**Kick-off: speed-holding gearmotor for aircraft timers**

The air force's overhaul depots are tendering for replacement drives for aircraft timers and programme mechanisms. We will offer a DC motor with reduction gearbox that holds its own speed, because the host has no regulator. The order is 300 a year for three years.

**Performance.** 27 V DC, 16 W input, 0.42 N m at 74 rpm, continuous, in a bay kept at 15 to 25 °C. Speed stays within 2% from 24 to 30 V and from no load to full load. A stiff mechanism needs 2.5 N m to break away, with no more than 2.5 A drawn at 27 V.

**Host.** It supplies a switch, a 0.63 A slow fuse, three wires, and ventilated panel space for electrical parts giving off up to 10 W. Its case encloses the unit.

**Fit.** At most 135 mm long, 48 wide, 50 high and 400 g. The unit lies in a 37.5 mm round saddle. Seen from the output end, angles anticlockwise from the right, lengths forward from the first screw:
- M3 screws at -49°, at 0 and 10.1 mm
- M2.5 screw at 138°, 10.1 mm
- 2 mm locating peg at 165°, 14.1 mm, 1 mm deep
- output gear centred 12.4 mm off the saddle's axis at 122°, mid-face at 46.2 mm: 47 teeth, module 0.6, 20°, 3 mm face

Screws may enter 2.5 mm.

**Support.** Depot fitters must replace wearing parts and reset the speed with hand tools, without opening the gears. No programmed or custom electronics: spares must stay obtainable for 15 years. A jam in the timer must not cost a gear train.

**Cost.** The tender ceiling is €1,500 each, so works cost must stay under €1,000 with tooling spread over this order alone.

**Means.** We have turning, milling, grinding, sheet metal, presswork, coil winding and clean assembly. Suppliers cast, forge, mould, sinter, cut gears, heat-treat and plate.

---

## What 16 W has to cover

Output power is 0.42 N m × 7.75 rad/s = 3.3 W. At 27 V, 16 W allows 0.59 A. Breakaway needs six times the rated torque from about four times the rated current. The host's gear sees 0.42 / 0.0141 m = 30 N at the teeth.

| Choice | Taken | Rejected, and why |
|---|---|---|
| Speed control | Centrifugal contact that switches a resistor | Electronic regulator: custom electronics are barred. Friction governor: at no load it must burn the 5 W of rated shaft power |
| Field | Wound, in series with the armature | Permanent magnets: they would draw less current, but segments of this size are a special part to keep obtainable for 15 years. We wind coils ourselves from stock wire |
| Reducer | Four spur stages | Worm: at about 40% efficiency the motor must give 8 W, not 5, and input passes 16 W. Planetary: its output is coaxial, so the 12.4 mm offset needs another gear pair |

## Motor speed and torque

The motor runs at 6,000 rpm and the gearbox reduces by 3⁴ = 81, which gives 74 rpm. At 90% a stage:

| | Motor | Output | Needed |
|---|---|---|---|
| Rated | 8 mN m | 8 × 81 × 0.66 = 0.43 N m | 0.42 N m |
| Stalled cold, 2.1 A | 59 mN m | 3.1 N m | 2.5 N m |

The armature is 16 mm across and 24 mm long with nine slots, and runs 0.25 mm from two pole shoes. The steel barrel is also the magnetic yoke, so no separate ring is needed. Windings are class H for continuous duty; I estimate 105 °C in the armature in a 25 °C bay.

## Holding speed without electronics

An arm on the shaft's tail hangs on a 0.1 mm leaf, so no pivot rubs. A spring holds its contact shut. At set speed the arm flies out, the contact opens, and 100 ohm on the host's panel enters the circuit. A capacitor with 22 ohm in series quenches the spark there too.

The spring gives about 0.8 N/mm, so 4.4 mm of stretch pulls 3.5 N. Its lever about the leaf is 14.3 mm and the contact's is 9.8 mm. Contact wear of 0.05 mm moves the spring by 0.07 mm, or 1.7% of its force and 0.8% of speed. One turn of the M1.6 stud's nuts is 0.35 / 4.4 = 8% of force, or 4% of speed, which is fine enough to set with a stroboscope.

Two slip rings carry the current on and off the rotor. The governor turns in the open, so fitters reach it directly; the host's case guards it. Under the stroboscope the disc seems to stand still, so for setting outside that case, at our works as at the depots, a clear polycarbonate hood covers the tail and holds down a stock switch in the supply lead. Lifting it cuts the supply, and the nuts are turned only once the disc has stopped. Each depot gets one hood.

## Brushes that come out sideways

Two windows in the barrel, 9.4 mm long, leave bridges 13 mm wide above and below. The commutator brushes slide out through them once their springs are lifted. The ring brushes stand behind the rear shield, also in the open. All four share one holder, spring, post and lug. Live screw heads lie 0.4 mm below the faces of the laminate plates, clear of the shield.

## Packing the gears around an offset output

| Stages | Teeth | Module | Tooth force at rated load |
|---|---|---|---|
| 1, 2 | 17 : 51 | 0.3 | 3 N on the motor pinion |
| 3, 4 | 15 : 45 | 0.4 | 0.42 / 0.009 = 47 N on the final wheel |

The train folds round inside a 40 mm pocket. The drum is 43 mm across and sits 2.5 mm above the motor's axis, so underneath it stands only 0.25 mm below the saddle's 37.5 mm circle. One wheel serves both fine stages.

Each of the three intermediate pinions is solid with its shaft and runs in bronze bushes; the motor's pinion is pressed on the armature shaft. The fastest cluster turns at 2,000 rpm, which is only 0.3 m/s at a 3 mm journal, so ball bearings would add cost for nothing.

The output gear is overhung, so its shaft runs in a 625 ball bearing in the cover and a 684 in the floor, 16.6 mm apart. The 30 N tooth force acts 10.2 mm ahead of the 625 and loads it with 30 × 26.8 / 16.6 = 48 N. The final wheel adds up to about 47 × 11.4 / 16.6 = 32 N.

A 1.5 mm spring pin joins gear and shaft. It shears from about 4 N m, above the 3.1 N m stall, and is replaced from outside. The host's fuse ends a lasting stall.

## Nine hundred motors do not pay for moulds

The order is 900 units. A casting tool for the housing would still leave every bearing seat to machine, so I cut housing, cover and shields from aluminium bar and the insulators from laminate. Two pieces do get dies: the laminations, at 14,400 a year, and the governor's leaf, which flexes and so needs clean edges.

| Pieces | Material | Process and what it asks |
|---|---|---|
| Barrel, pole shoes | mild steel S235 | turned; milled. Windows open straight to the sides |
| Shields, housing, cover | aluminium 6061-T6 | turned, milled. Related seats are cut in one holding |
| Laminations | electrical steel M400-50A | stamped. Flatted bore and slots are pierced together |
| Armature shaft, output shaft | 42CrMo4 | turned, seats ground |
| Motor pinion, first cluster pinion, fine wheels | 42CrMo4 | turned, hobbed. Room for the hob beside the teeth |
| Coarse pinions and wheels | 16MnCr5 | hobbed, case-hardened, ground |
| Output gear | C45 | turned, drilled, hobbed |
| Pinion bushes | phosphor bronze | turned, reamed |
| Plates, governor disc, ring hub, terminal carrier | phenolic laminate | milled or turned |
| Brush holders, posts, quill, arm, weights | brass C360 | milled or turned |
| Slip rings | copper | turned |
| Governor brackets, tag, stop | steel DC01 | cut and bent |
| Governor leaf | stainless 301 | stamped; 0.1 mm strip |

Bought: ball bearings, moulded commutator, brushes, tungsten-faced contacts, wire, sleeving, solder lugs, pins and screws.

## Four wires through one bush

Four wires in three sleeves leave the M2.5 terminals, two of them from terminal 2, and drop through a bush in the upper bridge. Plus enters at terminal 1, passes rings and contacts, and returns to terminal 2. From there it runs through one field coil, the armature and the other coil to terminal 3. The panel's resistor and spark quench lie across terminals 1 and 2.

## Building and servicing it

1. Screw the poles with their coils into the barrel and stake the screws.
2. Fit brush gear to the rear shield, and the shield to the barrel.
3. Insert the wound armature from the front, then wave washer, front shield, felt and motor pinion.
4. Lock the governor on the tail; fit lugs, brushes, terminals and leads.
5. Slide the housing over the nose. Three M2 screws through its neck, at uneven angles, allow one position only.
6. Stand the clusters and output shaft in place, grease, close the cover, pin the gear.
7. Set the speed and lacquer the threads.

Brushes, the governor with its slip rings, and the output pin are replaced without opening the gears. For the motor's front bearing, the housing's three screws go in from outside, through the neck into the nose. Were they inside the housing, the armature would have to be drawn out to the rear, and its 5.7 mm pinion would spoil the felt's 2.8 mm hole on the way. With these three and the lowest front shield screw out, the motor slides out with felt and pinion while the cover stays shut. The heads take 1.4 mm of the neck's 2.75 mm wall. The 1.35 mm left bears 2 × 1.35 × 270 = 730 N a screw, and the motor weighs 2.3 N.

Each depot also gets a hand tool for the pinion. Its 2.5 mm fork slips into the 2.9 mm between felt and pinion, and an M6 screw pushes the shaft out. The screw's last 5 mm are turned down to 2.3 mm, to follow the shaft through the pinion's 2.5 mm bore. A second slot, 4 mm wide, draws the front bearing once the armature is out. The rear bearing stands 0.2 mm from the commutator, too close for a fork, so it is replaced together with the armature. To press the pinion back on, the governor comes off and a bench vice closes its flat jaws on the pinion and the shaft's tail, 91 mm apart, so the balls carry none of the load. The pinion has 0.01 mm of interference, which takes about 1,000 N to move, or 1.2 N m on the screw. It grips with 1,000 N × 1.25 mm = 1.25 N m, against 0.059 N m at stall; 0.02 mm would take 2,000 N.

## Check against the brief

| Target | Verdict |
|---|---|
| 27 V, 16 W, 0.42 N m at 74 rpm | To be tested; calculated at 15.9 W |
| 2% speed, 24 to 30 V, any load | To be tested |
| 2.5 N m breakaway within 2.5 A | Cold, to be tested; calculated 3.1 N m at 2.1 A. Hot, missed: 30% more resistance leaves 1.6 A and at most 3.1 × 1.6 / 2.1 = 2.4 N m, so the windings need heavier wire at the same number of turns, and room for it |
| Continuous duty | To be tested |
| Host parts within 10 W, three wires | Three wires met; heat to be tested |
| 135 × 48 × 50 mm | Met: 119.7 × 43 × 44.2 mm |
| 400 g | To be weighed; estimated 350 g |
| Saddle, screws, peg, output gear | Met: 37.5 mm neck, 2.75 mm wall for 2.5 mm of screw; screws at 0 and 10.1 mm, peg at 14.1 mm, gear at 46.2 mm and 12.4 mm off, all at the angles asked. The buyer must confirm that the saddle ends by 18.2 mm, where the drum's fillet begins |
| Hand-tool service, gears closed | Met for brushes, governor, slip rings and speed setting; to be tested for the motor's front bearing, and for the rear one together with the armature, with 1,000 N calculated to draw the pinion. Gearbox bushes and bearings lie behind the cover; their wear life must be worked out |
| No custom electronics, spares for 15 years | Met: only stock resistors and a capacitor. Spares not shown: the makers of commutator, brushes and contacts must commit to 15 years |
| Jam spares the gears | Open until the last flanks are settled, as below; then to be tested |
| €1,000 works cost | Not costed; to be added up before the tender. Served by bar and sheet instead of moulds, the shared wheel and brush parts, and bronze bushes |

Weak spots still open:
- Hot, the motor needs an estimated 23.6 V for rated load, so a warmer bay or host case would use up the margin to 24 V; the heavier wire must widen it.
- At 30 V and no load, the governor holds only because the motor's friction exceeds what it gives through the resistor. The margin is small, so a resistor above 100 ohm must be worked out.
- Contact wear shifts the speed, so it needs resetting at overhaul; a wear run must set the interval.
- A stall presses the last gear flanks to an estimated 1,900 MPa, above the 1,500 MPa their case bears in lasting service. It may also pass the 625's static rating, with up to 80 × 3.1 / 0.42 = 590 N. The heavier wire raises the cold stall further, and it must stay below the pin's 4 N m. For that higher torque, the last pair must be made wider, or shown to bear a brief stall, and the 625 must be rated above its load, which will exceed 590 N. Both need inspection after the jam test.
- The 0.63 A fuse is close to the 0.59 A running current; the buyer must confirm that it carries this continuously.

One more bars shipment: there is no thermal cut-out, and an overload too small to blow the fuse can cook the windings. No unit may ship without a stock bimetal one beside a field coil, in series with the motor; room for it, and its trip temperature by an overload test, have yet to be found. Since a bimetal closes again as it cools, each unit comes with an adhesive label for the outside of the host's case: switch off before opening.

The model does not yet include the thermal cut-out, the label, the depots' hood and pinion tool, or the panel's resistor and quench.

design.py (build123d, millimetres) builds the pieces and their assembly, and ends with product, the parts list, where each made piece names the folder of its shop programs. Its other words: bodies: what moves as one, the first standing still; joins: how the copies of a body hold; joints: a tree, each at 0 in the pose drawn; flexible: thin and springy; stops: copies that meet at the end of a range; couples: gears, screws, belts and cables; followers: pushed along until they touch; springs: their two ends; cables: drawn only; order: each copy with the way it comes from, and how far; show: about six seconds of the product at work; stands: false if it is held, hung or bolted down; mounted: what a wall, door or bench holds; flexes: a piece that bends as the hinge; part_of: the larger machine; in_place: wound, tied or threaded where it sits; yearly: how many are made in a year; spec: the ratings, loads, sizes and flows of such a product; drives: what moves each axis. Part 1 of 3:

FILE: design.py
"""D-5TR: a governed wound-field DC motor with a four-stage spur reducer.

The pieces are drawn about the motor's axis: Z runs toward the output gear from the seam between barrel and
front shield, Y points up through the rating plate, and angles count from X. MOTOR lays that frame on the floor.
A turned piece is listed as (diameter, z) corners from rear to front; a third figure is a chamfer.
"""

from math import acos, atan2, cos, degrees, dist, hypot, pi, radians, sin, tan

from build123d import *


def polar(r, angle):
    return r * cos(radians(angle)), r * sin(radians(angle))


# Fits and threads
SLIDE = 0.04  # play of a spigot, off the shaft
PRESS = 0.02  # interference in metal
SOFT_PRESS = 0.04  # interference of a knurl in laminate or in the stack
RING_FIT = 0.006  # k5, in a bearing's inner ring
PINION_FIT = 0.01  # r5, in the motor pinion, which a hand tool can still draw off
SEAT_FIT = 0.005  # N7, on an outer ring that is pressed in
EDGE = 0.3  # lead-in
FINE_EDGE = 0.2
PITCH = {1.6: 0.35, 2: 0.4, 2.5: 0.45, 3: 0.5}  # ISO 261 coarse
CLEAR = {1.6: 1.8, 2: 2.2, 2.5: 2.7}  # ISO 273 fine
RAISED_HEAD = {1.6: (3, 1.1), 2: (3.8, 1.4), 2.5: (4.5, 1.7)}  # ISO 1207 and GOST 17473: across, high
FLAT_HEAD = {1.6: (3, 1), 2: (3.8, 1.2), 2.5: (4.7, 1.5)}  # ISO 2009
SINK_D = {size: size + 2 * high for size, (d, high) in FLAT_HEAD.items()}  # takes a flat head flush
SMALL, MIDDLE, LARGE = 1.6, 2, 2.5  # the three screw sizes

# Ball bearings: bore, outside, width, inner ring's outside, outer ring's bore
MOTOR_BEARING = (3, 10, 4, 5.2, 5.7)  # 623-2Z
OUTPUT_BEARING = (5, 16, 5, 8.5, 9)  # 625-2RS
TAIL_BEARING = (4, 9, 4, 5.6, 6.1)  # 684

# Barrel
AXIS_HEIGHT = 19
MOTOR_D = 32
BARREL_D = MOTOR_D - SLIDE
BARREL_R = BARREL_D / 2
BARREL_REAR = -52.3
YOKE_BORE = 28
REAR_BORE = 29
SPIGOT_D, SPIGOT_BORE, SPIGOT_L = 30, 26.5, 5
WINDOW_REAR, WINDOW_FRONT, BRIDGE_W = -45.4, -36, 13
POLE_Z, POLE_SCREW_PITCH, POLE_ANGLES = -18.8, 9.2, (0, 180)
POLE_SCREW_Z = (POLE_Z - POLE_SCREW_PITCH / 2, POLE_Z + POLE_SCREW_PITCH / 2)
POLE_SLOT_ANGLES, NICK_L, NICK_DEPTH = (75, 130), 7.2, 0.6  # each pole screw is staked into a nick at both ends of its slot
NICK_W = 1
REAR_SCREW_Z = -49.3
FRONT_SCREW_Z, FRONT_SCREW_ANGLES = 2.7, (0, 90, 180, 270)
BUSH_Z, BUSH_D, BUSH_BORE, BUSH_FLANGE_D, BUSH_FLANGE, BUSH_L = -40.2, 8, 6.4, 9.4, 0.6, 2.2
BARREL = ([(BARREL_D, BARREL_REAR, FINE_EDGE), (BARREL_D, 0), (SPIGOT_D - SLIDE, 0), (SPIGOT_D - SLIDE, SPIGOT_L, EDGE)],
          [(REAR_BORE, BARREL_REAR, EDGE), (REAR_BORE, WINDOW_FRONT + 0.5), (YOKE_BORE, WINDOW_FRONT + 1), (YOKE_BORE, 0.6), (SPIGOT_BORE, 0.6), (SPIGOT_BORE, SPIGOT_L, EDGE)])

# Rating plate
LABEL_Z, LABEL_L, LABEL_W, LABEL_T, LABEL_CORNER, LABEL_PITCH = -18.6, 24.6, 12.6, 0.4, 1.5, 20.2
LABEL_SCREW_Z = (LABEL_Z - LABEL_PITCH / 2, LABEL_Z + LABEL_PITCH / 2)

# Field
STACK_L, ARMATURE_D, AIR_GAP = 24, 16, 0.25
POLE_W, SHOE_BACK_R, SHOE_ANGLE, POLE_FILLET = 9, 9.4, 60, 2.7
COIL_L, COIL_W, COIL_CORNER, COIL_CHANNEL, COIL_TAPE = 38, 22, 6.9, 5, 0.12

# Shields
NOSE_Z, FRONT_BEARING_Z, WAVE_T, COIL_ROOM_D = 14.5, 7, 0.5, 18
FELT_D, FELT_T, FELT_ROOM, FELT_GRIP, NOSE_BORE = 9, 2, 1.7, 0.2, 6.4  # the gear housing squeezes the felt into its room
NOSE_SCREW_Z, NOSE_SCREW_SINK, NOSE_THREAD = 10, 0.2, 4.2  # through the gear housing's neck, with the heads sunk clear of the saddle
NOSE_SCREW_ANGLES = (80, 220, 350)  # uneven, so that the motor fits one way only
SEAT_END = FRONT_BEARING_Z + MOTOR_BEARING[2] + WAVE_T
FRONT_SHIELD = ([(BARREL_D, 0, 0.1), (BARREL_D, NOSE_Z, 0.5)],
                [(SPIGOT_D, 0, EDGE), (SPIGOT_D, SPIGOT_L + 0.3), (COIL_ROOM_D, SPIGOT_L + 0.3), (COIL_ROOM_D, FRONT_BEARING_Z - 0.3), (MOTOR_BEARING[1], FRONT_BEARING_Z - 0.3, EDGE),
                 (MOTOR_BEARING[1], SEAT_END), (NOSE_BORE, SEAT_END), (NOSE_BORE, NOSE_Z - FELT_ROOM), (FELT_D, NOSE_Z - FELT_ROOM), (FELT_D, NOSE_Z, EDGE)])
SHIELD_REAR, SHIELD_FRONT = -53, -47
REAR_BEARING_Z = SHIELD_FRONT - MOTOR_BEARING[2]
SHIELD_THREAD_DEPTH, CONE_ROOM_D = 4.2, 3.4
REAR_SHIELD = ([(BARREL_D, SHIELD_REAR, FINE_EDGE), (BARREL_D, BARREL_REAR), (REAR_BORE - SLIDE, BARREL_REAR), (REAR_BORE - SLIDE, SHIELD_FRONT, EDGE)],
               [(NOSE_BORE, SHIELD_REAR), (NOSE_BORE, REAR_BEARING_Z), (MOTOR_BEARING[1], REAR_BEARING_Z), (MOTOR_BEARING[1], SHIELD_FRONT, EDGE)])

# Terminal carrier and leads
CARRIER_REAR, CARRIER_L, CARRIER_W, CARRIER_TOP, CARRIER_R, CARRIER_ANGLE, CARRIER_FILLET = -52.5, 7.5, 19.2, 20.5, 18.75, 55, 1.1
CARRIER_Z = CARRIER_REAR + CARRIER_L / 2
CARRIER_SCREW_ANGLES, CARRIER_SEAT_R, CARRIER_SEAT_D = (49, 131), 17.2, 5.2
TERMINAL_PITCH, BARRIER_W, BARRIER_H = 6.6, 1, 0.8
TERMINAL_X = (-TERMINAL_PITCH, 0, TERMINAL_PITCH)
INSERT_D, INSERT_L = 3.8, 3.5
EYE_D, EYE_T, FERRULE_D, FERRULE_FROM, FERRULE_TO, FERRULE_HEIGHT = 5, 0.5, 2, 2.7, 6.5, 1.7
FERRULE_BORE = 1.2  # one or two stripped leads of 0.14 mm2 are soldered into it
SLEEVE_D, SLEEVE_TILT = 3.3, 41
OUTER_LOOP = (8.7, 2.5, 180, 1.6)  # straight, radius, angle, straight
MIDDLE_LOOP = (6.4, 2.15, 150, 1.6)
INSERT = ([(INSERT_D + SOFT_PRESS, -INSERT_L, FINE_EDGE), (INSERT_D + SOFT_PRESS, 0)], [(LARGE, -INSERT_L), (LARGE, 0)])
BUSH = ([(BUSH_D - SLIDE, -BUSH_L, FINE_EDGE), (BUSH_D - SLIDE, 0), (BUSH_FLANGE_D, 0), (BUSH_FLANGE_D, BUSH_FLANGE)], [(BUSH_BORE, -BUSH_L, FINE_EDGE), (BUSH_BORE, BUSH_FLANGE, EDGE)])

# Armature
SHAFT_REAR, SHAFT_FRONT, CORE_D, PIN_D = -70, 21.2, 4, 2.5
JOURNAL_D = MOTOR_BEARING[0]
SLOTS, LAMINATION_T = 9, 0.5
SLOT_FLOOR, SLOT_ROOF, SLOT_FLOOR_W, SLOT_ROOF_W, SLOT_MOUTH, SLOT_CORNER = 3.9, 7, 1.2, 3.5, 1, 0.3
INSULATOR_MOUTH, INSULATOR_CORNER, INSULATOR_BORE = 1.2, 0.55, 5.1
WEDGE_W, WEDGE_T, SLOT_PAPER, END_TURNS = 2, 0.4, 0.1, 5
STACK_REAR, STACK_FRONT = POLE_Z - STACK_L / 2, POLE_Z + STACK_L / 2
TRACK_D = 12  # commutator and slip rings
BAR_Z, BAR_L, BAR_GAP, RISER_D, RISER_L = -41, 10.4, 0.4, 13.6, 1.4
ANCHOR_R, ANCHOR_W, ANCHOR_NECK = 3.6, 1.4, 0.8  # a dovetail under each bar
COMMUTATOR_L, RESIN_D = 11.6, 9.6
COMMUTATOR_FRONT = BAR_Z + COMMUTATOR_L / 2
STOP_D, FLAT_DEPTH = 5, 0.3  # stack and commutator are pressed up to a collar, and one flat lines up slots and bars
PINION_Z, CENTRE_HOLE_D = 17.7, 1.1
SHAFT = ([(JOURNAL_D - 0.02, SHAFT_REAR, FINE_EDGE), (JOURNAL_D - 0.02, REAR_BEARING_Z - 0.2), (JOURNAL_D + RING_FIT, REAR_BEARING_Z), (JOURNAL_D + RING_FIT, SHIELD_FRONT),
          (CORE_D + PRESS, SHIELD_FRONT, FINE_EDGE), (CORE_D + PRESS, COMMUTATOR_FRONT), (STOP_D, COMMUTATOR_FRONT), (STOP_D, STACK_REAR),
          (CORE_D + SOFT_PRESS, STACK_REAR), (CORE_D + SOFT_PRESS, STACK_FRONT), (CORE_D - 0.1, STACK_FRONT + 0.3), (CORE_D - 0.1, FRONT_BEARING_Z, 0.1),
          (JOURNAL_D + RING_FIT, FRONT_BEARING_Z), (JOURNAL_D + RING_FIT, PINION_Z), (PIN_D + PINION_FIT, PINION_Z), (PIN_D + PINION_FIT, SHAFT_FRONT, FINE_EDGE)],
         [(CENTRE_HOLE_D, SHAFT_REAR), (0, SHAFT_REAR + CENTRE_HOLE_D / 2), (0, SHAFT_FRONT - CENTRE_HOLE_D / 2), (CENTRE_HOLE_D, SHAFT_FRONT)])
SHAFT_FLATS = ((JOURNAL_D, SHAFT_REAR, 3.6), (CORE_D, SHIELD_FRONT, COMMUTATOR_FRONT - SHIELD_FRONT), (CORE_D, STACK_REAR, FRONT_BEARING_Z - STACK_REAR))  # on diameter, from, length

# Brush gear: sizes of the holder on +X; the other side is the same turned over
HOLDER_T, HOLDER_BORE_R, HOLDER_R, HOLDER_FACE, HOLDER_BOTTOM, HOLDER_END_ANGLE = 3.6, 6.8, 11.2, 10.6, -4.7, 59
LUG_ANGLE, LUG_SEAT = 30, 11
HOLDER_SCREWS = (polar(9.2, -20), polar(9.2, 48))
WAY_W, WAY_T, BRUSH_PLAY = 3, 2, 0.08
POST_AT, POST_D, POST_L, POST_HEAD_D, POST_HEAD, POST_TAIL_D, POST_TAIL = (10.2, -6.7), 2.4, 3.3, 3.8, 0.6, 2, 1.5
POST_COLLAR_D, POST_COLLAR_L = 3.6, 1.25  # keeps the spring's coil in line with the brush
SPRING_WIRE, SPRING_R, SPRING_ANGLE, SPRING_PITCH, SPRING_ARM = 0.3, 1.5, 3 * 360 + 135, 0.36, 7.3
SPRING_TAIL = (HOLDER_BOTTOM - SPRING_WIRE / 2 * sin(pi / 4) - POST_AT[1]) / sin(pi / 4) + SPRING_R
NOTCH_W, NOTCH_DEPTH = 0.5, 0.4  # seats the spring's arm
BRUSH_END = POST_AT[0] + SPRING_R - SPRING_WIRE / 2 + NOTCH_DEPTH
PLATE_D, PLATE_BORE, PLATE_T, HEAD_SINK = 28, 12.8, 2, 0.4  # live screw heads lie sunk, clear of the shield
RING_W, RING_GAP = 3, 0.7
RING_PLATE_TOP, RING_TURN, SPACER_T, SPACER_EDGE = 9.8, 6, RING_W + RING_GAP, 3
BRUSH_PLATE_SCREWS = (polar(10.5, 90), polar(10.5, 270))
RING_PLATE_SCREWS = (polar(10.5, 245), polar(10.5, 295))
WIRE_HOLES, WIRE_HOLE_D, LINER_BORE = (polar(12, 72), polar(12, 108)), 1.8, 1.2
MAIN_BRUSH_Z = SHIELD_FRONT + PLATE_T + HOLDER_T / 2
NEAR_BRUSH_Z = SHIELD_REAR - PLATE_T - HOLDER_T / 2
FAR_BRUSH_Z = NEAR_BRUSH_Z - SPACER_T
LUG_W, LUG_T, LUG_REACH, CURL_R, CURL_ANGLE, CURL_LEG = 3.4, 0.3, 2.8, 0.55, 270, 0.4
LUG_WASHER = (3.5, 1.7, 0.3)  # ISO 7092
POST = ([(POST_TAIL_D + SOFT_PRESS, -POST_TAIL, FINE_EDGE), (POST_TAIL_D + SOFT_PRESS, 0), (POST_D, 0), (POST_D, POST_L), (POST_HEAD_D, POST_L), (POST_HEAD_D, POST_L + POST_HEAD, FINE_EDGE)], [])
POST_COLLAR = ([(POST_COLLAR_D, 0), (POST_COLLAR_D, POST_COLLAR_L)], [(POST_D + 0.1, 0), (POST_D + 0.1, POST_COLLAR_L)])

# Governor rotor
DISC_D, DISC_REAR, DISC_T, DISC_BOSS_D = 32, -66.4, 2.7, 13
FACING_T, DISC_SINK = 0.6, 0.1  # the facing covers the heads of the live screws, which go through the disc
PULL_ANGLE = -15  # the governor spring's line
QUILL_D, QUILL_HEAD_D, QUILL_NOSE_D, SET_SCREW_ANGLE, SET_SCREW_L = 6, 7, 4.6, 7 * 360 / SLOTS, 2.5
SET_SCREW_Z = (SHAFT_REAR + DISC_REAR) / 2
RING_BORE, LAND_D = 10, 11.4  # the land between the rings lies under the track
HUB_L = 2 * RING_W + RING_GAP
HUB_REAR = FAR_BRUSH_Z - RING_W / 2  # each brush runs in the middle of its ring
FACING_L = HUB_REAR - DISC_REAR - DISC_T
ROTOR_WIRE_R, ROTOR_WIRE_ANGLES, ROTOR_WIRE_WAY = 4.45, (PULL_ANGLE, PULL_ANGLE + 180), 1.1
QUILL = ([(QUILL_HEAD_D, SHAFT_REAR, FINE_EDGE), (QUILL_HEAD_D, DISC_REAR), (QUILL_D + SOFT_PRESS, DISC_REAR), (QUILL_D + SOFT_PRESS, HUB_REAR + HUB_L + 0.6, EDGE),
          (QUILL_NOSE_D, HUB_REAR + HUB_L + 0.6), (QUILL_NOSE_D, REAR_BEARING_Z)], [(JOURNAL_D, SHAFT_REAR), (JOURNAL_D, REAR_BEARING_Z, EDGE)])
DISC = ([(DISC_D, 0, FINE_EDGE), (DISC_D, DISC_T)], [(QUILL_D, 0, EDGE), (QUILL_D, DISC_T)])
FACING = ([(DISC_D, 0), (DISC_D, FACING_T, FINE_EDGE), (DISC_BOSS_D, FACING_T), (DISC_BOSS_D, FACING_L)], [(QUILL_D + 0.1, 0), (QUILL_D + 0.1, FACING_L)])
HUB = ([(RING_BORE - SLIDE, 0, FINE_EDGE), (RING_BORE - SLIDE, RING_W), (LAND_D, RING_W), (LAND_D, RING_W + RING_GAP), (RING_BORE - SLIDE, RING_W + RING_GAP), (RING_BORE - SLIDE, HUB_L, FINE_EDGE)],
       [(QUILL_D, 0, FINE_EDGE), (QUILL_D, HUB_L, FINE_EDGE)])
SLIP_RING = ([(TRACK_D, 0), (TRACK_D, RING_W)], [(RING_BORE, 0, FINE_EDGE), (RING_BORE, RING_W, FINE_EDGE)])

# Governor mechanism: places count along the spring's pull and across it from the axis, heights outward from the disc.
# The arm hangs on a leaf, which bends between the lead tag and the arm's heel, so nothing rubs.
ANGLE_T, ANGLE_BEND, ANGLE_W, WORK_HEIGHT = 1.2, 0.6, 4.4, 3.8
ARM_R, ARM_T, ARM_FACE, ARM_HEEL, HEEL_ROUND, ARM_FILLET, ARM_SWING = 14.3, 4, -9.4, -3, 3.5, 1.1, 3.5
ARM_LIFT = WORK_HEIGHT - ARM_T / 2
LEAF_T, LEAF_FREE, CLAMP_T, LEAF_THREAD = 0.1, 1.6, 0.8, 2.2  # leaf and clamps are as wide as the arm
HINGE = (ARM_FACE + LEAF_T / 2, ARM_HEEL - LEAF_FREE / 2)
TAG_ACROSS, CLAMP_ACROSS = ARM_HEEL - LEAF_FREE - ARM_T / 2, ARM_HEEL + ARM_T / 2
CONTACT_ACROSS, CONTACT_W, CONTACT_D, CONTACT_H, CONTACT_SHANK = 6, 3.6, 2.5, 0.8, 1
CONTACT_AT = ARM_FACE + LEAF_T + CONTACT_H
PULL_OFFSET, EAR_AT, EAR_W, EAR_T, HOOK_HOLE_D = 10.5, -8.2, 2, 1.2, 0.8
COIL_FROM, COIL_TO, BRACKET_AT = -8, 5.9, 9.3
GOVERNOR_SPRING_D, GOVERNOR_WIRE, GOVERNOR_COILS = 4, 0.45, 10  # a hook at each end
STUD_TAIL, STUD_L, STUD_FLATS, STUD_FLATS_L, NUT_H = 1, 5.1, 1, 0.8, 1  # the flats hold the stud while its nuts are locked
WEIGHT_D, WEIGHT_H, WEIGHT_AT, WEIGHT_THREAD = 6.6, 6.3, polar(11.6, -14), 3
TRIM_WEIGHT_D, TRIM_WEIGHT_H, TRIM_WEIGHT_AT = 5.2, 6.2, polar(12, -99)  # both weights are spot-drilled on the balancer, to 0.5 g mm for the whole rotor
STOP_ANGLE, TRIM_AT, TRIM_ANGLE = 137, (8.4, -11.6), 20
STOP_AT = ARM_R + ANGLE_T + sum(p * (q - r) for p, q, r in zip(HINGE, polar(1, STOP_ANGLE - PULL_ANGLE), polar(1, STOP_ANGLE - PULL_ANGLE - ARM_SWING)))
# Angle pieces: (from, to) across, foot, height, tapped holes in the foot, hole in the upright
FOOT_SCREW, FOOT_PITCH = -3.6, 4.2
IN_LINE = ((FOOT_SCREW, 0), (FOOT_SCREW - FOOT_PITCH, 0))
SPRING_BRACKET = ((-2.3, 5.4), 5.4, 6.4, ((FOOT_SCREW, -0.6), (FOOT_SCREW, FOOT_PITCH - 0.6)), CLEAR[SMALL])
CONTACT_BRACKET = ((-CONTACT_W / 2, CONTACT_W / 2), 9.6, ARM_LIFT + ARM_T, IN_LINE, CONTACT_SHANK)
LEAD_TAG = ((-ARM_T / 2, ARM_T / 2), 9.6, ARM_LIFT + ARM_T, IN_LINE, SMALL)
STOP_TAB = ((-ANGLE_W / 2, ANGLE_W / 2), 5.4, 7.2, IN_LINE[:1], None)
STUD = ([(SMALL, -STUD_TAIL), (SMALL, STUD_L, 0.25)], [])
WEIGHT = ([(WEIGHT_D, 0), (WEIGHT_D, WEIGHT_H, 0.5)], [])
TRIM_WEIGHT = ([(TRIM_WEIGHT_D, 0), (TRIM_WEIGHT_D, TRIM_WEIGHT_H, 0.5)], [])

# Gear housing and cover
NECK_D, NECK_REAR, NECK_FILLET = 37.5, 5.5, 1.2
DRUM_D, DRUM_RISE, DRUM_REAR, DRUM_FRONT, COVER_FRONT = 43, 2.5, 17.5, 33.7, 37.5
CRADLE_REAR, CRADLE_TOP, CRADLE_SWEEP, CRADLE_CORNER = -35, -9, 8, 3.5
# The host's saddle bears on the 37.5 mm neck and cradle. It is screwed to three tapped holes, 2.5 mm deep at most, and a peg in the blind hole clocks it.
MOUNT_HOLES = ((-49, -1.9, 3, 3.4), (-49, 8.2, 3, 3.4), (138, 8.2, LARGE, 2.8))  # angle, z, thread, mouth
NECK_HOLES = ((165, 12.2, 2, 1), (152, 15.1, 1, 0.3))  # angle, z, diameter, depth
HEAD_HOLE_D = 3.4  # for the lowest front shield screw
FLOOR_Z, POCKET_D, COVER_SEAT_D, COVER_REAR, PINION_HOLE_D = 18.5, 40, 40.4, 32.6, 6.4
PILLAR_R, PILLAR_D, PILLAR_FILLET, PILLAR_ANGLES, DOWEL_ANGLES = 18, 4.6, 2.7, (54, 174, 294), (90, 255)
DOWEL_D, DOWEL_L, PIN_DEPTH, PILLAR_THREAD = PIN_D, 6, 2.4, 6.2
COVER_PLAY, DOWEL_HOLE_D, DOWEL_SLOT_L = 0.2, DOWEL_D + 0.02, 3.2  # the dowels alone locate the cover, one in a hole and one in a slot
PILLARS = [(polar(PILLAR_R, a)[0], polar(PILLAR_R, a)[1] + DRUM_RISE) for a in (*PILLAR_ANGLES, *DOWEL_ANGLES)]
COVER_SCREWS, DOWELS = PILLARS[:3], PILLARS[3:]
DOWEL_LINE = sum(DOWEL_ANGLES) / 2 - 90
COVER = ([(COVER_SEAT_D - COVER_PLAY, COVER_REAR, EDGE), (COVER_SEAT_D - COVER_PLAY, DRUM_FRONT), (DRUM_D, DRUM_FRONT, 0.15), (DRUM_D, COVER_FRONT, EDGE)], [])
COVER_HOLE_D, OUTPUT_SEAT_L, TAIL_HOLE_D, TAIL_SEAT_L = 10, 4, 7.4, 3
OUTPUT_SEAT_D, TAIL_SEAT_D = OUTPUT_BEARING[1], TAIL_BEARING[1] - SEAT_FIT  # H7, so that the cover lifts off, and N7

# Gear train: four stages of 3 to 1, packed with grease. Each cluster's pinion is cut on its own shaft, which runs in a bush at each end
BACKLASH, PRESSURE_ANGLE, STAGE = 0.03, 20, 3
FINE_PINION, FINE_WHEEL = (0.3, 17, 0), (0.3, 17 * STAGE, 0)  # module, teeth, profile shift: the first two stages
COARSE_PINION, COARSE_WHEEL = (0.4, 15, 0.3), (0.4, 15 * STAGE, -0.3)  # the last two, case-hardened
FINE_CENTRES, COARSE_CENTRES = (module * teeth * (1 + STAGE) / 2 for module, teeth, shift in (FINE_PINION, COARSE_PINION))
WHEEL_W, MIDDLE_W, FINAL_W, WHEEL_GAP, WHEEL_BORE, MIDDLE_BORE, FINAL_BORE = 1.8, 2.4, 4.6, 0.4, 4, 5, 6  # each wheel is pressed up to a shoulder, which holds it square
SPINDLE_D, SPINDLE_BODY_D, SPINDLE_END, END_FLOAT = 3, 3.7, 3.5, 0.1
PINION_BUSH_D, PINION_BUSH_L, PINION_BUSH_FLANGE_D, PINION_BUSH_FLANGE, BUSH_SEAT_L = 4.5, 3, 5.5, 0.5, 4
SPINDLE_REAR, SPINDLE_FRONT = FLOOR_Z + PINION_BUSH_FLANGE + END_FLOAT, COVER_REAR - PINION_BUSH_FLANGE - END_FLOAT
WHEEL_Z = [FLOOR_Z + PINION_BUSH_FLANGE + (k + 1) * WHEEL_GAP + k * WHEEL_W for k in range(3)]
FINAL_Z = WHEEL_Z[2] + MIDDLE_W + WHEEL_GAP
TEETH_Z = [(WHEEL_Z[0] + WHEEL_W, WHEEL_Z[2]), (WHEEL_Z[1] + WHEEL_W, FINAL_Z), (WHEEL_Z[2] + MIDDLE_W, FINAL_Z + FINAL_W + WHEEL_GAP)]  # of the three clusters' pinions


def tip_d(gear):
    module, teeth, shift = gear
    return module * (teeth + 2 + 2 * shift)


def pinion_shaft(k, gear, bore):
    """Journal, wheel seat, pinion and journal of cluster k."""
    journal, (rear, front) = SPINDLE_D - SLIDE, TEETH_Z[k]
    return ([(journal, SPINDLE_REAR - SPINDLE_END, EDGE), (journal, SPINDLE_REAR), (SPINDLE_BODY_D, SPINDLE_REAR), (SPINDLE_BODY_D, WHEEL_Z[k] - 0.1), (bore + PRESS, WHEEL_Z[k] - 0.1, 0.08), (bore + PRESS, rear),
             (tip_d(gear), rear), (tip_d(gear), front), (SPINDLE_BODY_D, front), (SPINDLE_BODY_D, SPINDLE_FRONT), (journal, SPINDLE_FRONT), (journal, SPINDLE_FRONT + SPINDLE_END, EDGE)], [])


def wheel_blank(gear, bore, width):
    return [(tip_d(gear), 0), (tip_d(gear), width)], [(bore, 0), (bore, width, FINE_EDGE)]


MOTOR_PINION = ([(tip_d(FINE_PINION), 0), (tip_d(FINE_PINION), SHAFT_FRONT - PINION_Z)], [(PIN_D, 0, FINE_EDGE), (PIN_D, SHAFT_FRONT - PINION_Z)])
CLUSTER_PINION, MIDDLE_PINION, FINAL_PINION = pinion_shaft(0, FINE_PINION, WHEEL_BORE), pinion_shaft(1, COARSE_PINION, WHEEL_BORE), pinion_shaft(2, COARSE_PINION, MIDDLE_BORE)
CLUSTER_WHEEL, MIDDLE_WHEEL, FINAL_WHEEL = wheel_blank(FINE_WHEEL, WHEEL_BORE, WHEEL_W), wheel_blank(COARSE_WHEEL, MIDDLE_BORE, MIDDLE_W), wheel_blank(COARSE_WHEEL, FINAL_BORE, FINAL_W)
PINION_BUSH = ([(PINION_BUSH_D + PRESS, -PINION_BUSH_L, FINE_EDGE), (PINION_BUSH_D + PRESS, 0), (PINION_BUSH_FLANGE_D, 0), (PINION_BUSH_FLANGE_D, PINION_BUSH_FLANGE)],
               [(SPINDLE_D, -PINION_BUSH_L), (SPINDLE_D, PINION_BUSH_FLANGE, 0.15)])

# Output
OUTPUT_R, OUTPUT_ANGLE = 12.4, 122
OUTPUT_AT = polar(OUTPUT_R, OUTPUT_ANGLE)
FIRST_ANGLE, SECOND_ANGLE = 42, 258  # the first two lines of centres


def heading(start, end):
    return degrees(atan2(end[1] - start[1], end[0] - start[0]))


def stepped(start, length, angle):
    return tuple(p + q for p, q in zip(start, polar(length, angle)))


FIRST_AT = polar(FINE_CENTRES, FIRST_ANGLE)
SECOND_AT = stepped(FIRST_AT, FINE_CENTRES, SECOND_ANGLE)
CLUSTER_AT = (FIRST_AT, SECOND_AT, stepped(OUTPUT_AT, COARSE_CENTRES, heading(OUTPUT_AT, SECOND_AT) - degrees(acos(dist(OUTPUT_AT, SECOND_AT) / 2 / COARSE_CENTRES))))
GEAR, GEAR_BACKLASH, GEAR_REAR, GEAR_W, GEAR_TURN = (0.6, 47, 0), 0.05, 42.8, 3, 96
WEB_HOLES, WEB_HOLE_R, WEB_HOLE_D, GEAR_HUB_D, COLLAR_D = 4, 8.6, 6.5, 8, 7
CROSS_PIN_D, CROSS_PIN_Z, CROSS_PIN_ANGLE = 1.5, 40.2, 45  # in a jam it shears, from 4 N m, before any tooth breaks
OUTPUT_D, TAIL_D, TAIL_SHOULDER_D = OUTPUT_BEARING[0], TAIL_BEARING[0] - 0.004, 4.8  # h5: the tail is pushed into its bearing by hand
HUB_START, TAIL_Z = COVER_REAR + OUTPUT_SEAT_L, FLOOR_Z - TAIL_SEAT_L
OUTPUT_BEARING_Z, TAIL_SHOULDER_Z = HUB_START - OUTPUT_BEARING[2], TAIL_Z + TAIL_BEARING[2] + END_FLOAT
OUTPUT_SHAFT = ([(TAIL_D, TAIL_Z, EDGE), (TAIL_D, TAIL_SHOULDER_Z), (TAIL_SHOULDER_D, TAIL_SHOULDER_Z), (TAIL_SHOULDER_D, FINAL_Z), (FINAL_BORE + PRESS, FINAL_Z, FINE_EDGE), (FINAL_BORE + PRESS, FINAL_Z + FINAL_W),
                 (COLLAR_D, FINAL_Z + FINAL_W), (COLLAR_D, OUTPUT_BEARING_Z), (OUTPUT_D + RING_FIT, OUTPUT_BEARING_Z), (OUTPUT_D + RING_FIT, HUB_START - 0.2), (OUTPUT_D - 0.02, HUB_START), (OUTPUT_D - 0.02, GEAR_REAR + GEAR_W + 0.3, EDGE)], [])
OUTPUT_GEAR = ([(COLLAR_D, HUB_START), (COLLAR_D, HUB_START + 0.5), (GEAR_HUB_D, HUB_START + 1), (GEAR_HUB_D, GEAR_REAR), (tip_d(GEAR), GEAR_REAR), (tip_d(GEAR), GEAR_REAR + GEAR_W)], [(OUTPUT_D, HUB_START, EDGE), (OUTPUT_D, GEAR_REAR + GEAR_W, EDGE)])


def corners(profile):
    """The closed half section of a turned piece as (diameter, z), with its chamfers cut."""
    outside, inside = profile
    loop = [*outside, *(reversed(inside) if inside else [(0, outside[-1][1]), (0, outside[0][1])])]
    points = []
    for k, (d, z, *edge) in enumerate(loop):
        if not edge:
            points.append((d, z))
            continue
        for other_d, other_z, *_ in (loop[k - 1], loop[(k + 1) % len(loop)]):
            share = edge[0] / hypot((other_d - d) / 2, other_z - z)
            points.append((d + (other_d - d) * share, z + (other_z - z) * share))
    return points


def half_section(profile):
    with BuildSketch(Plane.XZ) as section:
        with BuildLine():
            Polyline([(d / 2, z) for d, z in corners(profile)], close=True)
        make_face()
    return section.sketch


def tooth_gap(module, teeth, shift, backlash):
    """The involute gap between two teeth, lying on X."""
    pitch_r, alpha = module * teeth / 2, radians(PRESSURE_ANGLE)
    base_r, root_r, over_r = pitch_r * cos(alpha), pitch_r + (shift - 1.25) * module, pitch_r + (shift + 1.3) * module

    def flank(r, side):
        roll = acos(min(base_r / r, 1))
        half_tooth = ((pi / 2 + 2 * shift * tan(alpha)) * module - backlash) / 2 / pitch_r + tan(alpha) - alpha - tan(roll) + roll
        return polar(r, side * degrees(pi / teeth - half_tooth))

    start_r = max(base_r, root_r + 0.3 * module)
    with BuildSketch() as gap:
        with BuildLine():
            for side in (1, -1):
                ThreePointArc(flank(start_r, side), flank((start_r + over_r) / 2, side), flank(over_r, side))
            Polyline(flank(start_r, 1), flank(root_r, 1), flank(root_r, -1), flank(start_r, -1))
            Line(flank(over_r, 1), flank(over_r, -1))
        make_face()
    return gap.sketch


def radial(angle, r, z):
    """A place on a cylinder: its Z points outward, its X along the motor."""
    return Location(Plane((*polar(r, angle), z), x_dir=(0, 0, 1), z_dir=(*polar(1, angle), 0)))


def blind_thread(size, depth):
    """A tapped hole, and the tap drill's run beyond it."""
    Hole(size / 2, depth)
    Hole((size - PITCH[size]) / 2, depth + 2 * PITCH[size])


def drilled(d, depth):
    """The room that a twist drill leaves, point and all."""
    return make_turned(([(0, -depth - 0.3 * d), (d, -depth), (d, 0)], [(0, 0)]))


def sunk_hole(size, sink, depth):
    """A clearance hole for a countersunk screw whose head lies sink below the face."""
    CounterSinkHole(CLEAR[size] / 2, SINK_D[size] / 2 + sink, depth, 90)


def turned_over(point, turn, side):
    """A point of the +X brush gear, turned up by turn, on that side."""
    x, y = polar(hypot(*point), degrees(atan2(point[1], point[0])) + turn)
    return side * x, y


def on_pull(along, across):
    """A point of the governor, along its spring's pull and across it."""
    return stepped(polar(along, PULL_ANGLE), across, PULL_ANGLE + 90)


def on_disc(point, angle=0):
    """A place on the governor disc's outer face: Z points outward, X along angle."""
    return Location(Plane((*point, DISC_REAR), x_dir=(*polar(1, angle), 0), z_dir=(0, 0, -1)))


ANGLE_PLACES = {"spring": (SPRING_BRACKET, on_disc(on_pull(BRACKET_AT, PULL_OFFSET), PULL_ANGLE)),
                "contact": (CONTACT_BRACKET, on_disc(on_pull(CONTACT_AT + CONTACT_H, CONTACT_ACROSS), PULL_ANGLE + 180)),
                "stop": (STOP_TAB, on_disc(polar(STOP_AT, STOP_ANGLE), STOP_ANGLE)),
                "tag": (LEAD_TAG, on_disc(on_pull(ARM_FACE + LEAF_T, TAG_ACROSS), PULL_ANGLE + 180)),
                "trim": (STOP_TAB, on_disc(TRIM_AT, TRIM_ANGLE))}
FOOT_SCREWS = [tuple((place * Pos(*screw)).position)[:2] for sizes, place in ANGLE_PLACES.values() for screw in sizes[3]]
WEIGHT_SCREWS = [WEIGHT_AT, TRIM_WEIGHT_AT]


# Stator

def make_barrel():
    with BuildPart() as barrel:
        revolve(half_section(BARREL), Axis.Z)
        with BuildSketch(Plane.XY.offset(WINDOW_REAR)):
            with GridLocations(BRIDGE_W + MOTOR_D, 0, 2, 1):
                Rectangle(MOTOR_D, 2 * MOTOR_D)
        extrude(amount=WINDOW_FRONT - WINDOW_REAR, mode=Mode.SUBTRACT)
        with Locations([radial(a, BARREL_R, z) for a in POLE_ANGLES for z in (*POLE_SCREW_Z, REAR_SCREW_Z)]):
            sunk_hole(LARGE, 0, 4)
        with BuildSketch(*[radial(a, BARREL_R, z) * Rot(0, 0, slot) for a in POLE_ANGLES for z, slot in zip(POLE_SCREW_Z, POLE_SLOT_ANGLES)]):
            SlotOverall(NICK_L, NICK_W)
        extrude(amount=-NICK_DEPTH, mode=Mode.SUBTRACT)
        with Locations([radial(a, BARREL_R, CARRIER_Z) for a in CARRIER_SCREW_ANGLES]):
            Hole(CLEAR[MIDDLE] / 2, 4)
        with Locations([radial(a, BARREL_R, FRONT_SCREW_Z) for a in FRONT_SCREW_ANGLES] + [radial(90, BARREL_R, z) for z in LABEL_SCREW_Z]):
            Hole(SMALL / 2, 4)
        with Locations(radial(90, BARREL_R, BUSH_Z)):
            Hole(BUSH_D / 2, 4)
    return barrel.part


def pole_section():
    with BuildSketch() as section:
        Circle(YOKE_BORE / 2)
        Rectangle(YOKE_BORE, POLE_W, align=(Align.MIN, Align.CENTER), mode=Mode.INTERSECT)
        Circle(SHOE_BACK_R)
        Polygon((0, 0), polar(YOKE_BORE, -SHOE_ANGLE), polar(YOKE_BORE, SHOE_ANGLE), align=None, mode=Mode.INTERSECT)
        Circle(ARMATURE_D / 2 + AIR_GAP, mode=Mode.SUBTRACT)
        fillet([v for v in section.vertices() if abs(abs(v.Y) - POLE_W / 2) < 0.01 and v.X < SHOE_BACK_R], POLE_FILLET)
    return section.sketch


def make_pole_shoe():
    with BuildPart() as pole:
        extrude(pole_section(), STACK_L / 2, both=True)
        with Locations([radial(0, YOKE_BORE / 2, z - POLE_Z) for z in POLE_SCREW_Z]):
            Hole(LARGE / 2, 7)
    return pole.part


def make_field_coil():
    with BuildPart() as coil:
        with BuildSketch(Plane.YZ.offset(COIL_CHANNEL / 2)):
            RectangleRounded(COIL_W, COIL_L, COIL_CORNER)
        extrude(amount=YOKE_BORE / 2)
        with BuildSketch():
            Circle(YOKE_BORE / 2)
            Circle(SHOE_BACK_R + COIL_TAPE + 0.05, mode=Mode.SUBTRACT)
        extrude(amount=COIL_L, both=True, mode=Mode.INTERSECT)
        with BuildSketch():
            add(pole_section())
            offset(amount=COIL_TAPE, kind=Kind.INTERSECTION)
        extrude(amount=STACK_L / 2 + COIL_TAPE, both=True, mode=Mode.SUBTRACT)
    return coil.part


def make_front_shield():
    with BuildPart() as shield:
        revolve(half_section(FRONT_SHIELD), Axis.Z)
        with Locations([radial(a, BARREL_R, FRONT_SCREW_Z) for a in FRONT_SCREW_ANGLES]):
            Hole(CLEAR[SMALL] / 2, 2)
        with Locations([radial(a, BARREL_R, NOSE_SCREW_Z) for a in NOSE_SCREW_ANGLES]):
            blind_thread(MIDDLE, NOSE_THREAD)
    return shield.part


def make_rear_shield():
    with BuildPart() as shield:
        revolve(half_section(REAR_SHIELD), Axis.Z)
        with Locations([(*p, SHIELD_FRONT) for p in BRUSH_PLATE_SCREWS + RING_PLATE_SCREWS]):
            Hole(SMALL / 2)
        with Locations([(*p, SHIELD_FRONT) for p in WIRE_HOLES]):
            Hole(WIRE_HOLE_D / 2)
        with Locations([radial(a, REAR_BORE / 2, REAR_SCREW_Z) for a in POLE_ANGLES]):
            blind_thread(LARGE, SHIELD_THREAD_DEPTH + 1.3)
            CounterSinkHole(LARGE / 2, CONE_ROOM_D / 2, 1, 90)
        with Locations([radial(a, REAR_BORE / 2, CARRIER_Z) for a in CARRIER_SCREW_ANGLES]):
            blind_thread(MIDDLE, SHIELD_THREAD_DEPTH)
    return shield.part


def make_rating_plate():
    with BuildPart() as plate:
        with BuildSketch():
            Circle(BARREL_R + LABEL_T)
            Circle(BARREL_R, mode=Mode.SUBTRACT)
        extrude(amount=LABEL_L, both=True)
        with BuildSketch(Plane.XZ):
            RectangleRounded(LABEL_W, LABEL_L, LABEL_CORNER)
        extrude(amount=-MOTOR_D, mode=Mode.INTERSECT)
        with Locations([radial(90, BARREL_R, z - LABEL_Z) for z in LABEL_SCREW_Z]):
            Hole(CLEAR[SMALL] / 2, 2)
    return plate.part


# Terminals

def carrier_section():
    with BuildSketch() as section:
        Circle(CARRIER_R)
        Polygon((0, 0), polar(2 * MOTOR_D, 90 - CARRIER_ANGLE), polar(2 * MOTOR_D, 90 + CARRIER_ANGLE), align=None, mode=Mode.INTERSECT)
        Rectangle(CARRIER_W, CARRIER_TOP + BARRIER_H, align=(Align.CENTER, Align.MIN))
        Circle(BARREL_R, mode=Mode.SUBTRACT)
        fillet([v for v in section.vertices() if abs(abs(v.X) - CARRIER_W / 2) < 0.01 and v.Y < CARRIER_R], CARRIER_FILLET)
    return section.sketch


def make_terminal_carrier():
    with BuildPart() as carrier:
        extrude(carrier_section(), CARRIER_L / 2, both=True)
        with BuildSketch():
            with Locations([(x, CARRIER_TOP) for x in TERMINAL_X]):
                Rectangle(TERMINAL_PITCH - BARRIER_W, 2 * BARRIER_H, align=(Align.CENTER, Align.MIN))
            with Locations([(x * 1.2, CARRIER_TOP) for x in TERMINAL_X if x]):
                Rectangle(TERMINAL_PITCH - BARRIER_W, 2 * BARRIER_H, align=(Align.CENTER, Align.MIN))
        extrude(amount=CARRIER_L, both=True, mode=Mode.SUBTRACT)
        with Locations([Pos(x, 0, 0) * radial(90, CARRIER_TOP, 0) for x in TERMINAL_X]):
            Hole(INSERT_D / 2, INSERT_L)
        with Locations([radial(a, CARRIER_R, 0) for a in CARRIER_SCREW_ANGLES]):
            CounterBoreHole(CLEAR[MIDDLE] / 2, CARRIER_SEAT_D / 2, CARRIER_R - CARRIER_SEAT_R, 4)
    return carrier.part


def make_turned(profile):
    with BuildPart() as piece:
        revolve(half_section(profile), Axis.Z)
    return piece.part


def make_terminal_insert():
    return make_turned(INSERT)


def make_lead_bush():
    return make_turned(BUSH)


def make_ring_terminal():
    with BuildPart() as terminal:
        with BuildSketch():
            Circle(EYE_D / 2)
            Rectangle(FERRULE_FROM, FERRULE_D * 0.7, align=(Align.MIN, Align.CENTER))
            Circle(CLEAR[LARGE] / 2, mode=Mode.SUBTRACT)
        extrude(amount=EYE_T)
        with Locations((FERRULE_FROM, 0, 0)):
            Box(0.15, FERRULE_D * 0.7, FERRULE_HEIGHT - FERRULE_BORE / 2, align=(Align.MAX, Align.CENTER, Align.MIN))
        with BuildSketch(Plane.YZ.offset(FERRULE_FROM - 0.1)):
            with Locations((0, FERRULE_HEIGHT)):
                Circle(FERRULE_D / 2)
                Circle(FERRULE_BORE / 2, mode=Mode.SUBTRACT)
        extrude(amount=FERRULE_TO - FERRULE_FROM)
    return terminal.part


def loop_path(loop):
    straight, radius, angle, back = loop
    with BuildLine(Plane.XZ) as path:
        run = Line((0, 0), (straight, 0))
        bend = JernArc(run @ 1, run % 1, radius, -angle)
        Line(bend @ 1, bend @ 1 + (bend % 1) * back)
    return path.wire()


def make_sleeve(loop):
    with BuildPart() as sleeve:
        with BuildSketch(Plane.YZ):
            Circle(SLEEVE_D / 2)
            Circle(FERRULE_D / 2 - 0.01, mode=Mode.SUBTRACT)
        sweep(path=loop_path(loop))
    return sleeve.part


# Armature

def make_armature_shaft():
    with BuildPart() as shaft:
        revolve(half_section(SHAFT), Axis.Z)
        for d, start, length in SHAFT_FLATS:
            with Locations((d / 2 - FLAT_DEPTH, 0, start)):
                Box(d, d, length, align=(Align.MIN, Align.CENTER, Align.MIN), mode=Mode.SUBTRACT)
    return shaft.part


SLOT = [(SLOT_FLOOR, -SLOT_FLOOR_W / 2), (SLOT_ROOF, -SLOT_ROOF_W / 2), (SLOT_ROOF, SLOT_ROOF_W / 2), (SLOT_FLOOR, SLOT_FLOOR_W / 2)]


def flatted_bore():
    with BuildSketch() as bore:
        Circle(CORE_D / 2)
        with Locations((CORE_D / 2 - FLAT_DEPTH, 0)):
            Rectangle(CORE_D, CORE_D, align=(Align.MIN, Align.CENTER), mode=Mode.SUBTRACT)
    return bore.sketch


def slotted_disc(corner, mouth):
    with BuildSketch() as slot:
        Polygon(*SLOT, align=None)
        fillet(slot.vertices(), corner)
        with Locations((SLOT_ROOF, 0)):
            Rectangle(ARMATURE_D - 2 * SLOT_ROOF + 1, mouth)
    with BuildSketch() as section:
        Circle(ARMATURE_D / 2)
        with PolarLocations(0, SLOTS):
            add(slot.sketch, mode=Mode.SUBTRACT)
    return section.sketch


def make_lamination():
    with BuildPart() as lamination:
        extrude(slotted_disc(SLOT_CORNER, SLOT_MOUTH), LAMINATION_T)
        extrude(flatted_bore(), LAMINATION_T, mode=Mode.SUBTRACT)
    return lamination.part


def make_end_insulator():
    with BuildPart() as insulator:
        extrude(slotted_disc(INSULATOR_CORNER, INSULATOR_MOUTH), LAMINATION_T)
        Hole(INSULATOR_BORE / 2)
    return insulator.part


def make_slot_wedge():
    with BuildPart() as wedge:
        with BuildSketch():
            Rectangle(STACK_L + 2 * LAMINATION_T, WEDGE_W)
        extrude(amount=WEDGE_T)
    return wedge.part


def make_armature_winding():
    rear, front, top = STACK_REAR - LAMINATION_T, STACK_FRONT + LAMINATION_T, SLOT_ROOF - WEDGE_T
    bar_end, core = BAR_Z + BAR_L / 2, STOP_D + 0.6
    with BuildPart() as winding:
        with BuildSketch(Plane.XY.offset(rear)) as sides:
            Polygon(*SLOT, align=None)
            offset(amount=-SLOT_PAPER - 0.05, kind=Kind.INTERSECTION)
            Rectangle(2 * top, ARMATURE_D, mode=Mode.INTERSECT)
        side = extrude(sides.sketch, front - rear, mode=Mode.PRIVATE)
        with PolarLocations(0, SLOTS):
            add(side)
        revolve(half_section(([(2 * top, front), (2 * top, front + END_TURNS, 2)], [(core, front), (core, front + END_TURNS)])), Axis.Z)
        revolve(half_section(([(RISER_D - 0.4, bar_end), (2 * top + 1, rear - 3), (2 * top + 1, rear - 1.5), (2 * top, rear)],
                              [(RESIN_D + 0.4, bar_end), (RESIN_D + 0.4, COMMUTATOR_FRONT + 0.3), (core, COMMUTATOR_FRONT + 0.3), (core, rear)])), Axis.Z)
    return winding.part


def anchor_section():
    with BuildSketch() as section:
        Polygon((ANCHOR_R, -ANCHOR_W / 2), (RESIN_D / 2, -ANCHOR_NECK / 2), (RESIN_D / 2, ANCHOR_NECK / 2), (ANCHOR_R, ANCHOR_W / 2), align=None)
    return section.sketch


def make_commutator_bar():
    """The coil ends are soldered to the riser; air slots part the bars, down to the resin."""
    apex, step = (BAR_GAP / 2 / sin(pi / SLOTS), 0), BAR_L / 2 - RISER_L
    with BuildPart() as bar:
        revolve(half_section(([(TRACK_D, -BAR_L / 2), (TRACK_D, step), (RISER_D, step), (RISER_D, BAR_L / 2)], [(RESIN_D, -BAR_L / 2), (RESIN_D, BAR_L / 2)])), Axis.Z)
        with BuildSketch():
            Polygon(apex, stepped(apex, RISER_D, -180 / SLOTS), stepped(apex, RISER_D, 180 / SLOTS), align=None)
        extrude(amount=BAR_L, both=True, mode=Mode.INTERSECT)
        extrude(anchor_section(), BAR_L / 2, both=True)
    return bar.part


def make_commutator_sleeve():
    with BuildPart() as sleeve:
        Cylinder(RESIN_D / 2, COMMUTATOR_L)
        extrude(flatted_bore(), COMMUTATOR_L, both=True, mode=Mode.SUBTRACT)
        anchor = extrude(anchor_section(), BAR_L / 2, both=True, mode=Mode.PRIVATE)
        with PolarLocations(0, SLOTS):
            add(anchor, mode=Mode.SUBTRACT)
    return sleeve.part


# Brush gear

def holder_section():
    with BuildSketch() as section:
        Circle(HOLDER_R)
        Polygon((0, 0), (0, HOLDER_BOTTOM), (HOLDER_FACE, HOLDER_BOTTOM), (HOLDER_FACE, HOLDER_FACE * tan(radians(HOLDER_END_ANGLE))), align=None, mode=Mode.INTERSECT)
        Rectangle(2 * LUG_SEAT, MOTOR_D, rotation=LUG_ANGLE, mode=Mode.INTERSECT)
        Circle(HOLDER_BORE_R, mode=Mode.SUBTRACT)
    return section.sketch


def make_brush_holder():
    with BuildPart() as holder:
        extrude(holder_section(), HOLDER_T / 2, both=True)
        with BuildSketch(Plane.YZ):
            Rectangle(WAY_W, WAY_T)
        extrude(amount=HOLDER_R, mode=Mode.SUBTRACT)
        with Locations(*HOLDER_SCREWS):
            Hole(SMALL / 2)
        with Locations(radial(LUG_ANGLE, LUG_SEAT, 0)):
            Hole(SMALL / 2, 6)
    return holder.part


def make_brush():
    with BuildPart() as brush:
        with BuildSketch():
            Rectangle(BRUSH_END, WAY_W - BRUSH_PLAY, align=(Align.MIN, Align.CENTER))
            Circle(TRACK_D / 2, mode=Mode.SUBTRACT)
        extrude(amount=(WAY_T - BRUSH_PLAY) / 2, both=True)
        with Locations((BRUSH_END, 0, 0)):
            Box(2 * NOTCH_DEPTH, WAY_W, NOTCH_W, mode=Mode.SUBTRACT)
    return brush.part


SPRING_RISE = SPRING_PITCH * SPRING_ANGLE / 360
SPRING_ENTRY = Vector(*polar(SPRING_R, -SPRING_ANGLE), -SPRING_RISE)
SPRING_START = SPRING_ENTRY - Vector(*polar(SPRING_TAIL, 90 - SPRING_ANGLE))


def make_brush_spring():
    """A torsion spring: its tail bears on the holder and its arm on the brush; the close coils are drawn as a ring."""
    with BuildPart() as spring:
        with BuildSketch(Plane.XZ):
            with Locations((SPRING_R, -SPRING_RISE / 2)):
                RectangleRounded(SPRING_WIRE + 0.02, SPRING_RISE + SPRING_WIRE + 0.04, 0.1)
        revolve(axis=Axis.Z)
        for root, way, length in ((SPRING_ENTRY, SPRING_START - SPRING_ENTRY, SPRING_TAIL), ((SPRING_R, 0, 0), (0, 1, 0), SPRING_ARM)):
            with BuildSketch(Plane(root, z_dir=way)):
                Circle(SPRING_WIRE / 2)
            extrude(amount=length)
    return spring.part


def make_spring_post():
    return make_turned(POST)


def make_post_collar():
    return make_turned(POST_COLLAR)

def make_brush_lug():
    with BuildPart() as lug:
        with BuildSketch():
            Circle(LUG_W / 2)
            Rectangle(LUG_REACH, LUG_W, align=(Align.MIN, Align.CENTER))
            Circle(CLEAR[SMALL] / 2, mode=Mode.SUBTRACT)
        extrude(amount=LUG_T)
        revolve(lug.faces().sort_by(Axis.X)[-1], Axis((LUG_REACH, 0, LUG_T + CURL_R), (0, -1, 0)), CURL_ANGLE)
        with Locations((LUG_REACH - CURL_R, 0, LUG_T + CURL_R)):
            Box(LUG_T, LUG_W, CURL_LEG, align=(Align.MAX, Align.CENTER, Align.MAX))
    return lug.part


def plate_section(top=PLATE_D, edge=-PLATE_D):
    with BuildSketch() as section:
        Circle(PLATE_D / 2)
        with Locations((edge, top)):
            Rectangle(2 * PLATE_D, 2 * PLATE_D, align=(Align.MIN, Align.MAX), mode=Mode.INTERSECT)
        Circle(PLATE_BORE / 2, mode=Mode.SUBTRACT)
    return section.sketch


def holder_screws(turn, sides=(1, -1)):
    return [turned_over(p, turn, side) for side in sides for p in HOLDER_SCREWS]


def make_brush_plate():
    with BuildPart() as plate:
        extrude(plate_section(), PLATE_T)
        with Locations([Pos(*p) * Rot(180, 0, 0) for p in holder_screws(0)]):
            sunk_hole(SMALL, HEAD_SINK, 2 * PLATE_T)
        with Locations([turned_over(POST_AT, 0, side) for side in (1, -1)]):
            Hole(POST_TAIL_D / 2)
        with Locations(*BRUSH_PLATE_SCREWS):
            Hole(CLEAR[SMALL] / 2)
        with Locations(*WIRE_HOLES):
            Hole(WIRE_HOLE_D / 2)
    return plate.part


def make_ring_plate():
    with BuildPart() as plate:
        extrude(plate_section(RING_PLATE_TOP), PLATE_T)
        with Locations([(*p, PLATE_T) for p in holder_screws(RING_TURN)]):
            sunk_hole(SMALL, HEAD_SINK, 2 * PLATE_T)
        with Locations(turned_over(POST_AT, RING_TURN, -1)):
            Hole(POST_TAIL_D / 2)
        with Locations(*RING_PLATE_SCREWS):
            Hole(CLEAR[SMALL] / 2)
    return plate.part


def spacer_section():
    with BuildSketch() as section:
        add(plate_section(RING_PLATE_TOP, SPACER_EDGE))
        with Locations((0, POST_AT[1] - 0.9)):
            Rectangle(PLATE_D, PLATE_D, align=(Align.MIN, Align.MIN), mode=Mode.INTERSECT)
    return section.sketch


def make_holder_spacer():
    with BuildPart() as spacer:
        extrude(spacer_section(), SPACER_T)
        with Locations(holder_screws(RING_TURN, (1,))):
            Hole(CLEAR[SMALL] / 2)
        with Locations(turned_over(POST_AT, RING_TURN, 1)):
            Hole(POST_TAIL_D / 2)
    return spacer.part


# Governor

def make_governor_quill():
    with BuildPart() as quill:
        revolve(half_section(QUILL), Axis.Z)
        with Locations(radial(0, QUILL_HEAD_D / 2, SET_SCREW_Z)):
            Hole(SMALL / 2, QUILL_HEAD_D / 2)
    return quill.part


def make_governor_disc():
    with BuildPart() as disc:
        revolve(half_section(DISC), Axis.Z)
        with Locations([(*p, DISC_T) for p in FOOT_SCREWS + WEIGHT_SCREWS]):
            sunk_hole(SMALL, DISC_SINK, 2 * DISC_T)
        with Locations([polar(ROTOR_WIRE_R, a) for a in ROTOR_WIRE_ANGLES]):
            Hole(ROTOR_WIRE_WAY / 2)
    return disc.part


def make_disc_facing():
    with BuildPart() as facing:
        revolve(half_section(FACING), Axis.Z)
        with Locations([polar(ROTOR_WIRE_R, a) for a in ROTOR_WIRE_ANGLES]):
            Hole(ROTOR_WIRE_WAY / 2)
    return facing.part


def make_ring_hub():
    with BuildPart() as hub:
        revolve(half_section(HUB), Axis.Z)
        with BuildSketch():
            with PolarLocations(ROTOR_WIRE_R - ROTOR_WIRE_WAY / 2, 2):
                Rectangle(TRACK_D, 1, align=(Align.MIN, Align.CENTER))
        extrude(amount=HUB_L, mode=Mode.SUBTRACT)
    return hub.part


def make_slip_ring():
    return make_turned(SLIP_RING)


def arm_section():
    with BuildSketch() as section:
        with Locations((ARM_FACE, ARM_HEEL)):
            Rectangle(DISC_D, DISC_D, align=(Align.MAX, Align.MIN))
        with Locations((EAR_AT, PULL_OFFSET)):
            Rectangle(EAR_W, EAR_W, align=(Align.MAX, Align.CENTER))
        Circle(ARM_R, mode=Mode.INTERSECT)
        with Locations((EAR_AT, PULL_OFFSET)):
            Circle(EAR_W / 2)
        fillet(section.vertices().sort_by_distance((-ARM_R, ARM_HEEL))[0], HEEL_ROUND)
        fillet(section.vertices().sort_by_distance((ARM_FACE, PULL_OFFSET - EAR_W / 2))[0], ARM_FILLET)
    return section.sketch


def on_arm_face(across):
    return Pos(ARM_FACE, across, -WORK_HEIGHT) * Rot(0, 90, 0)
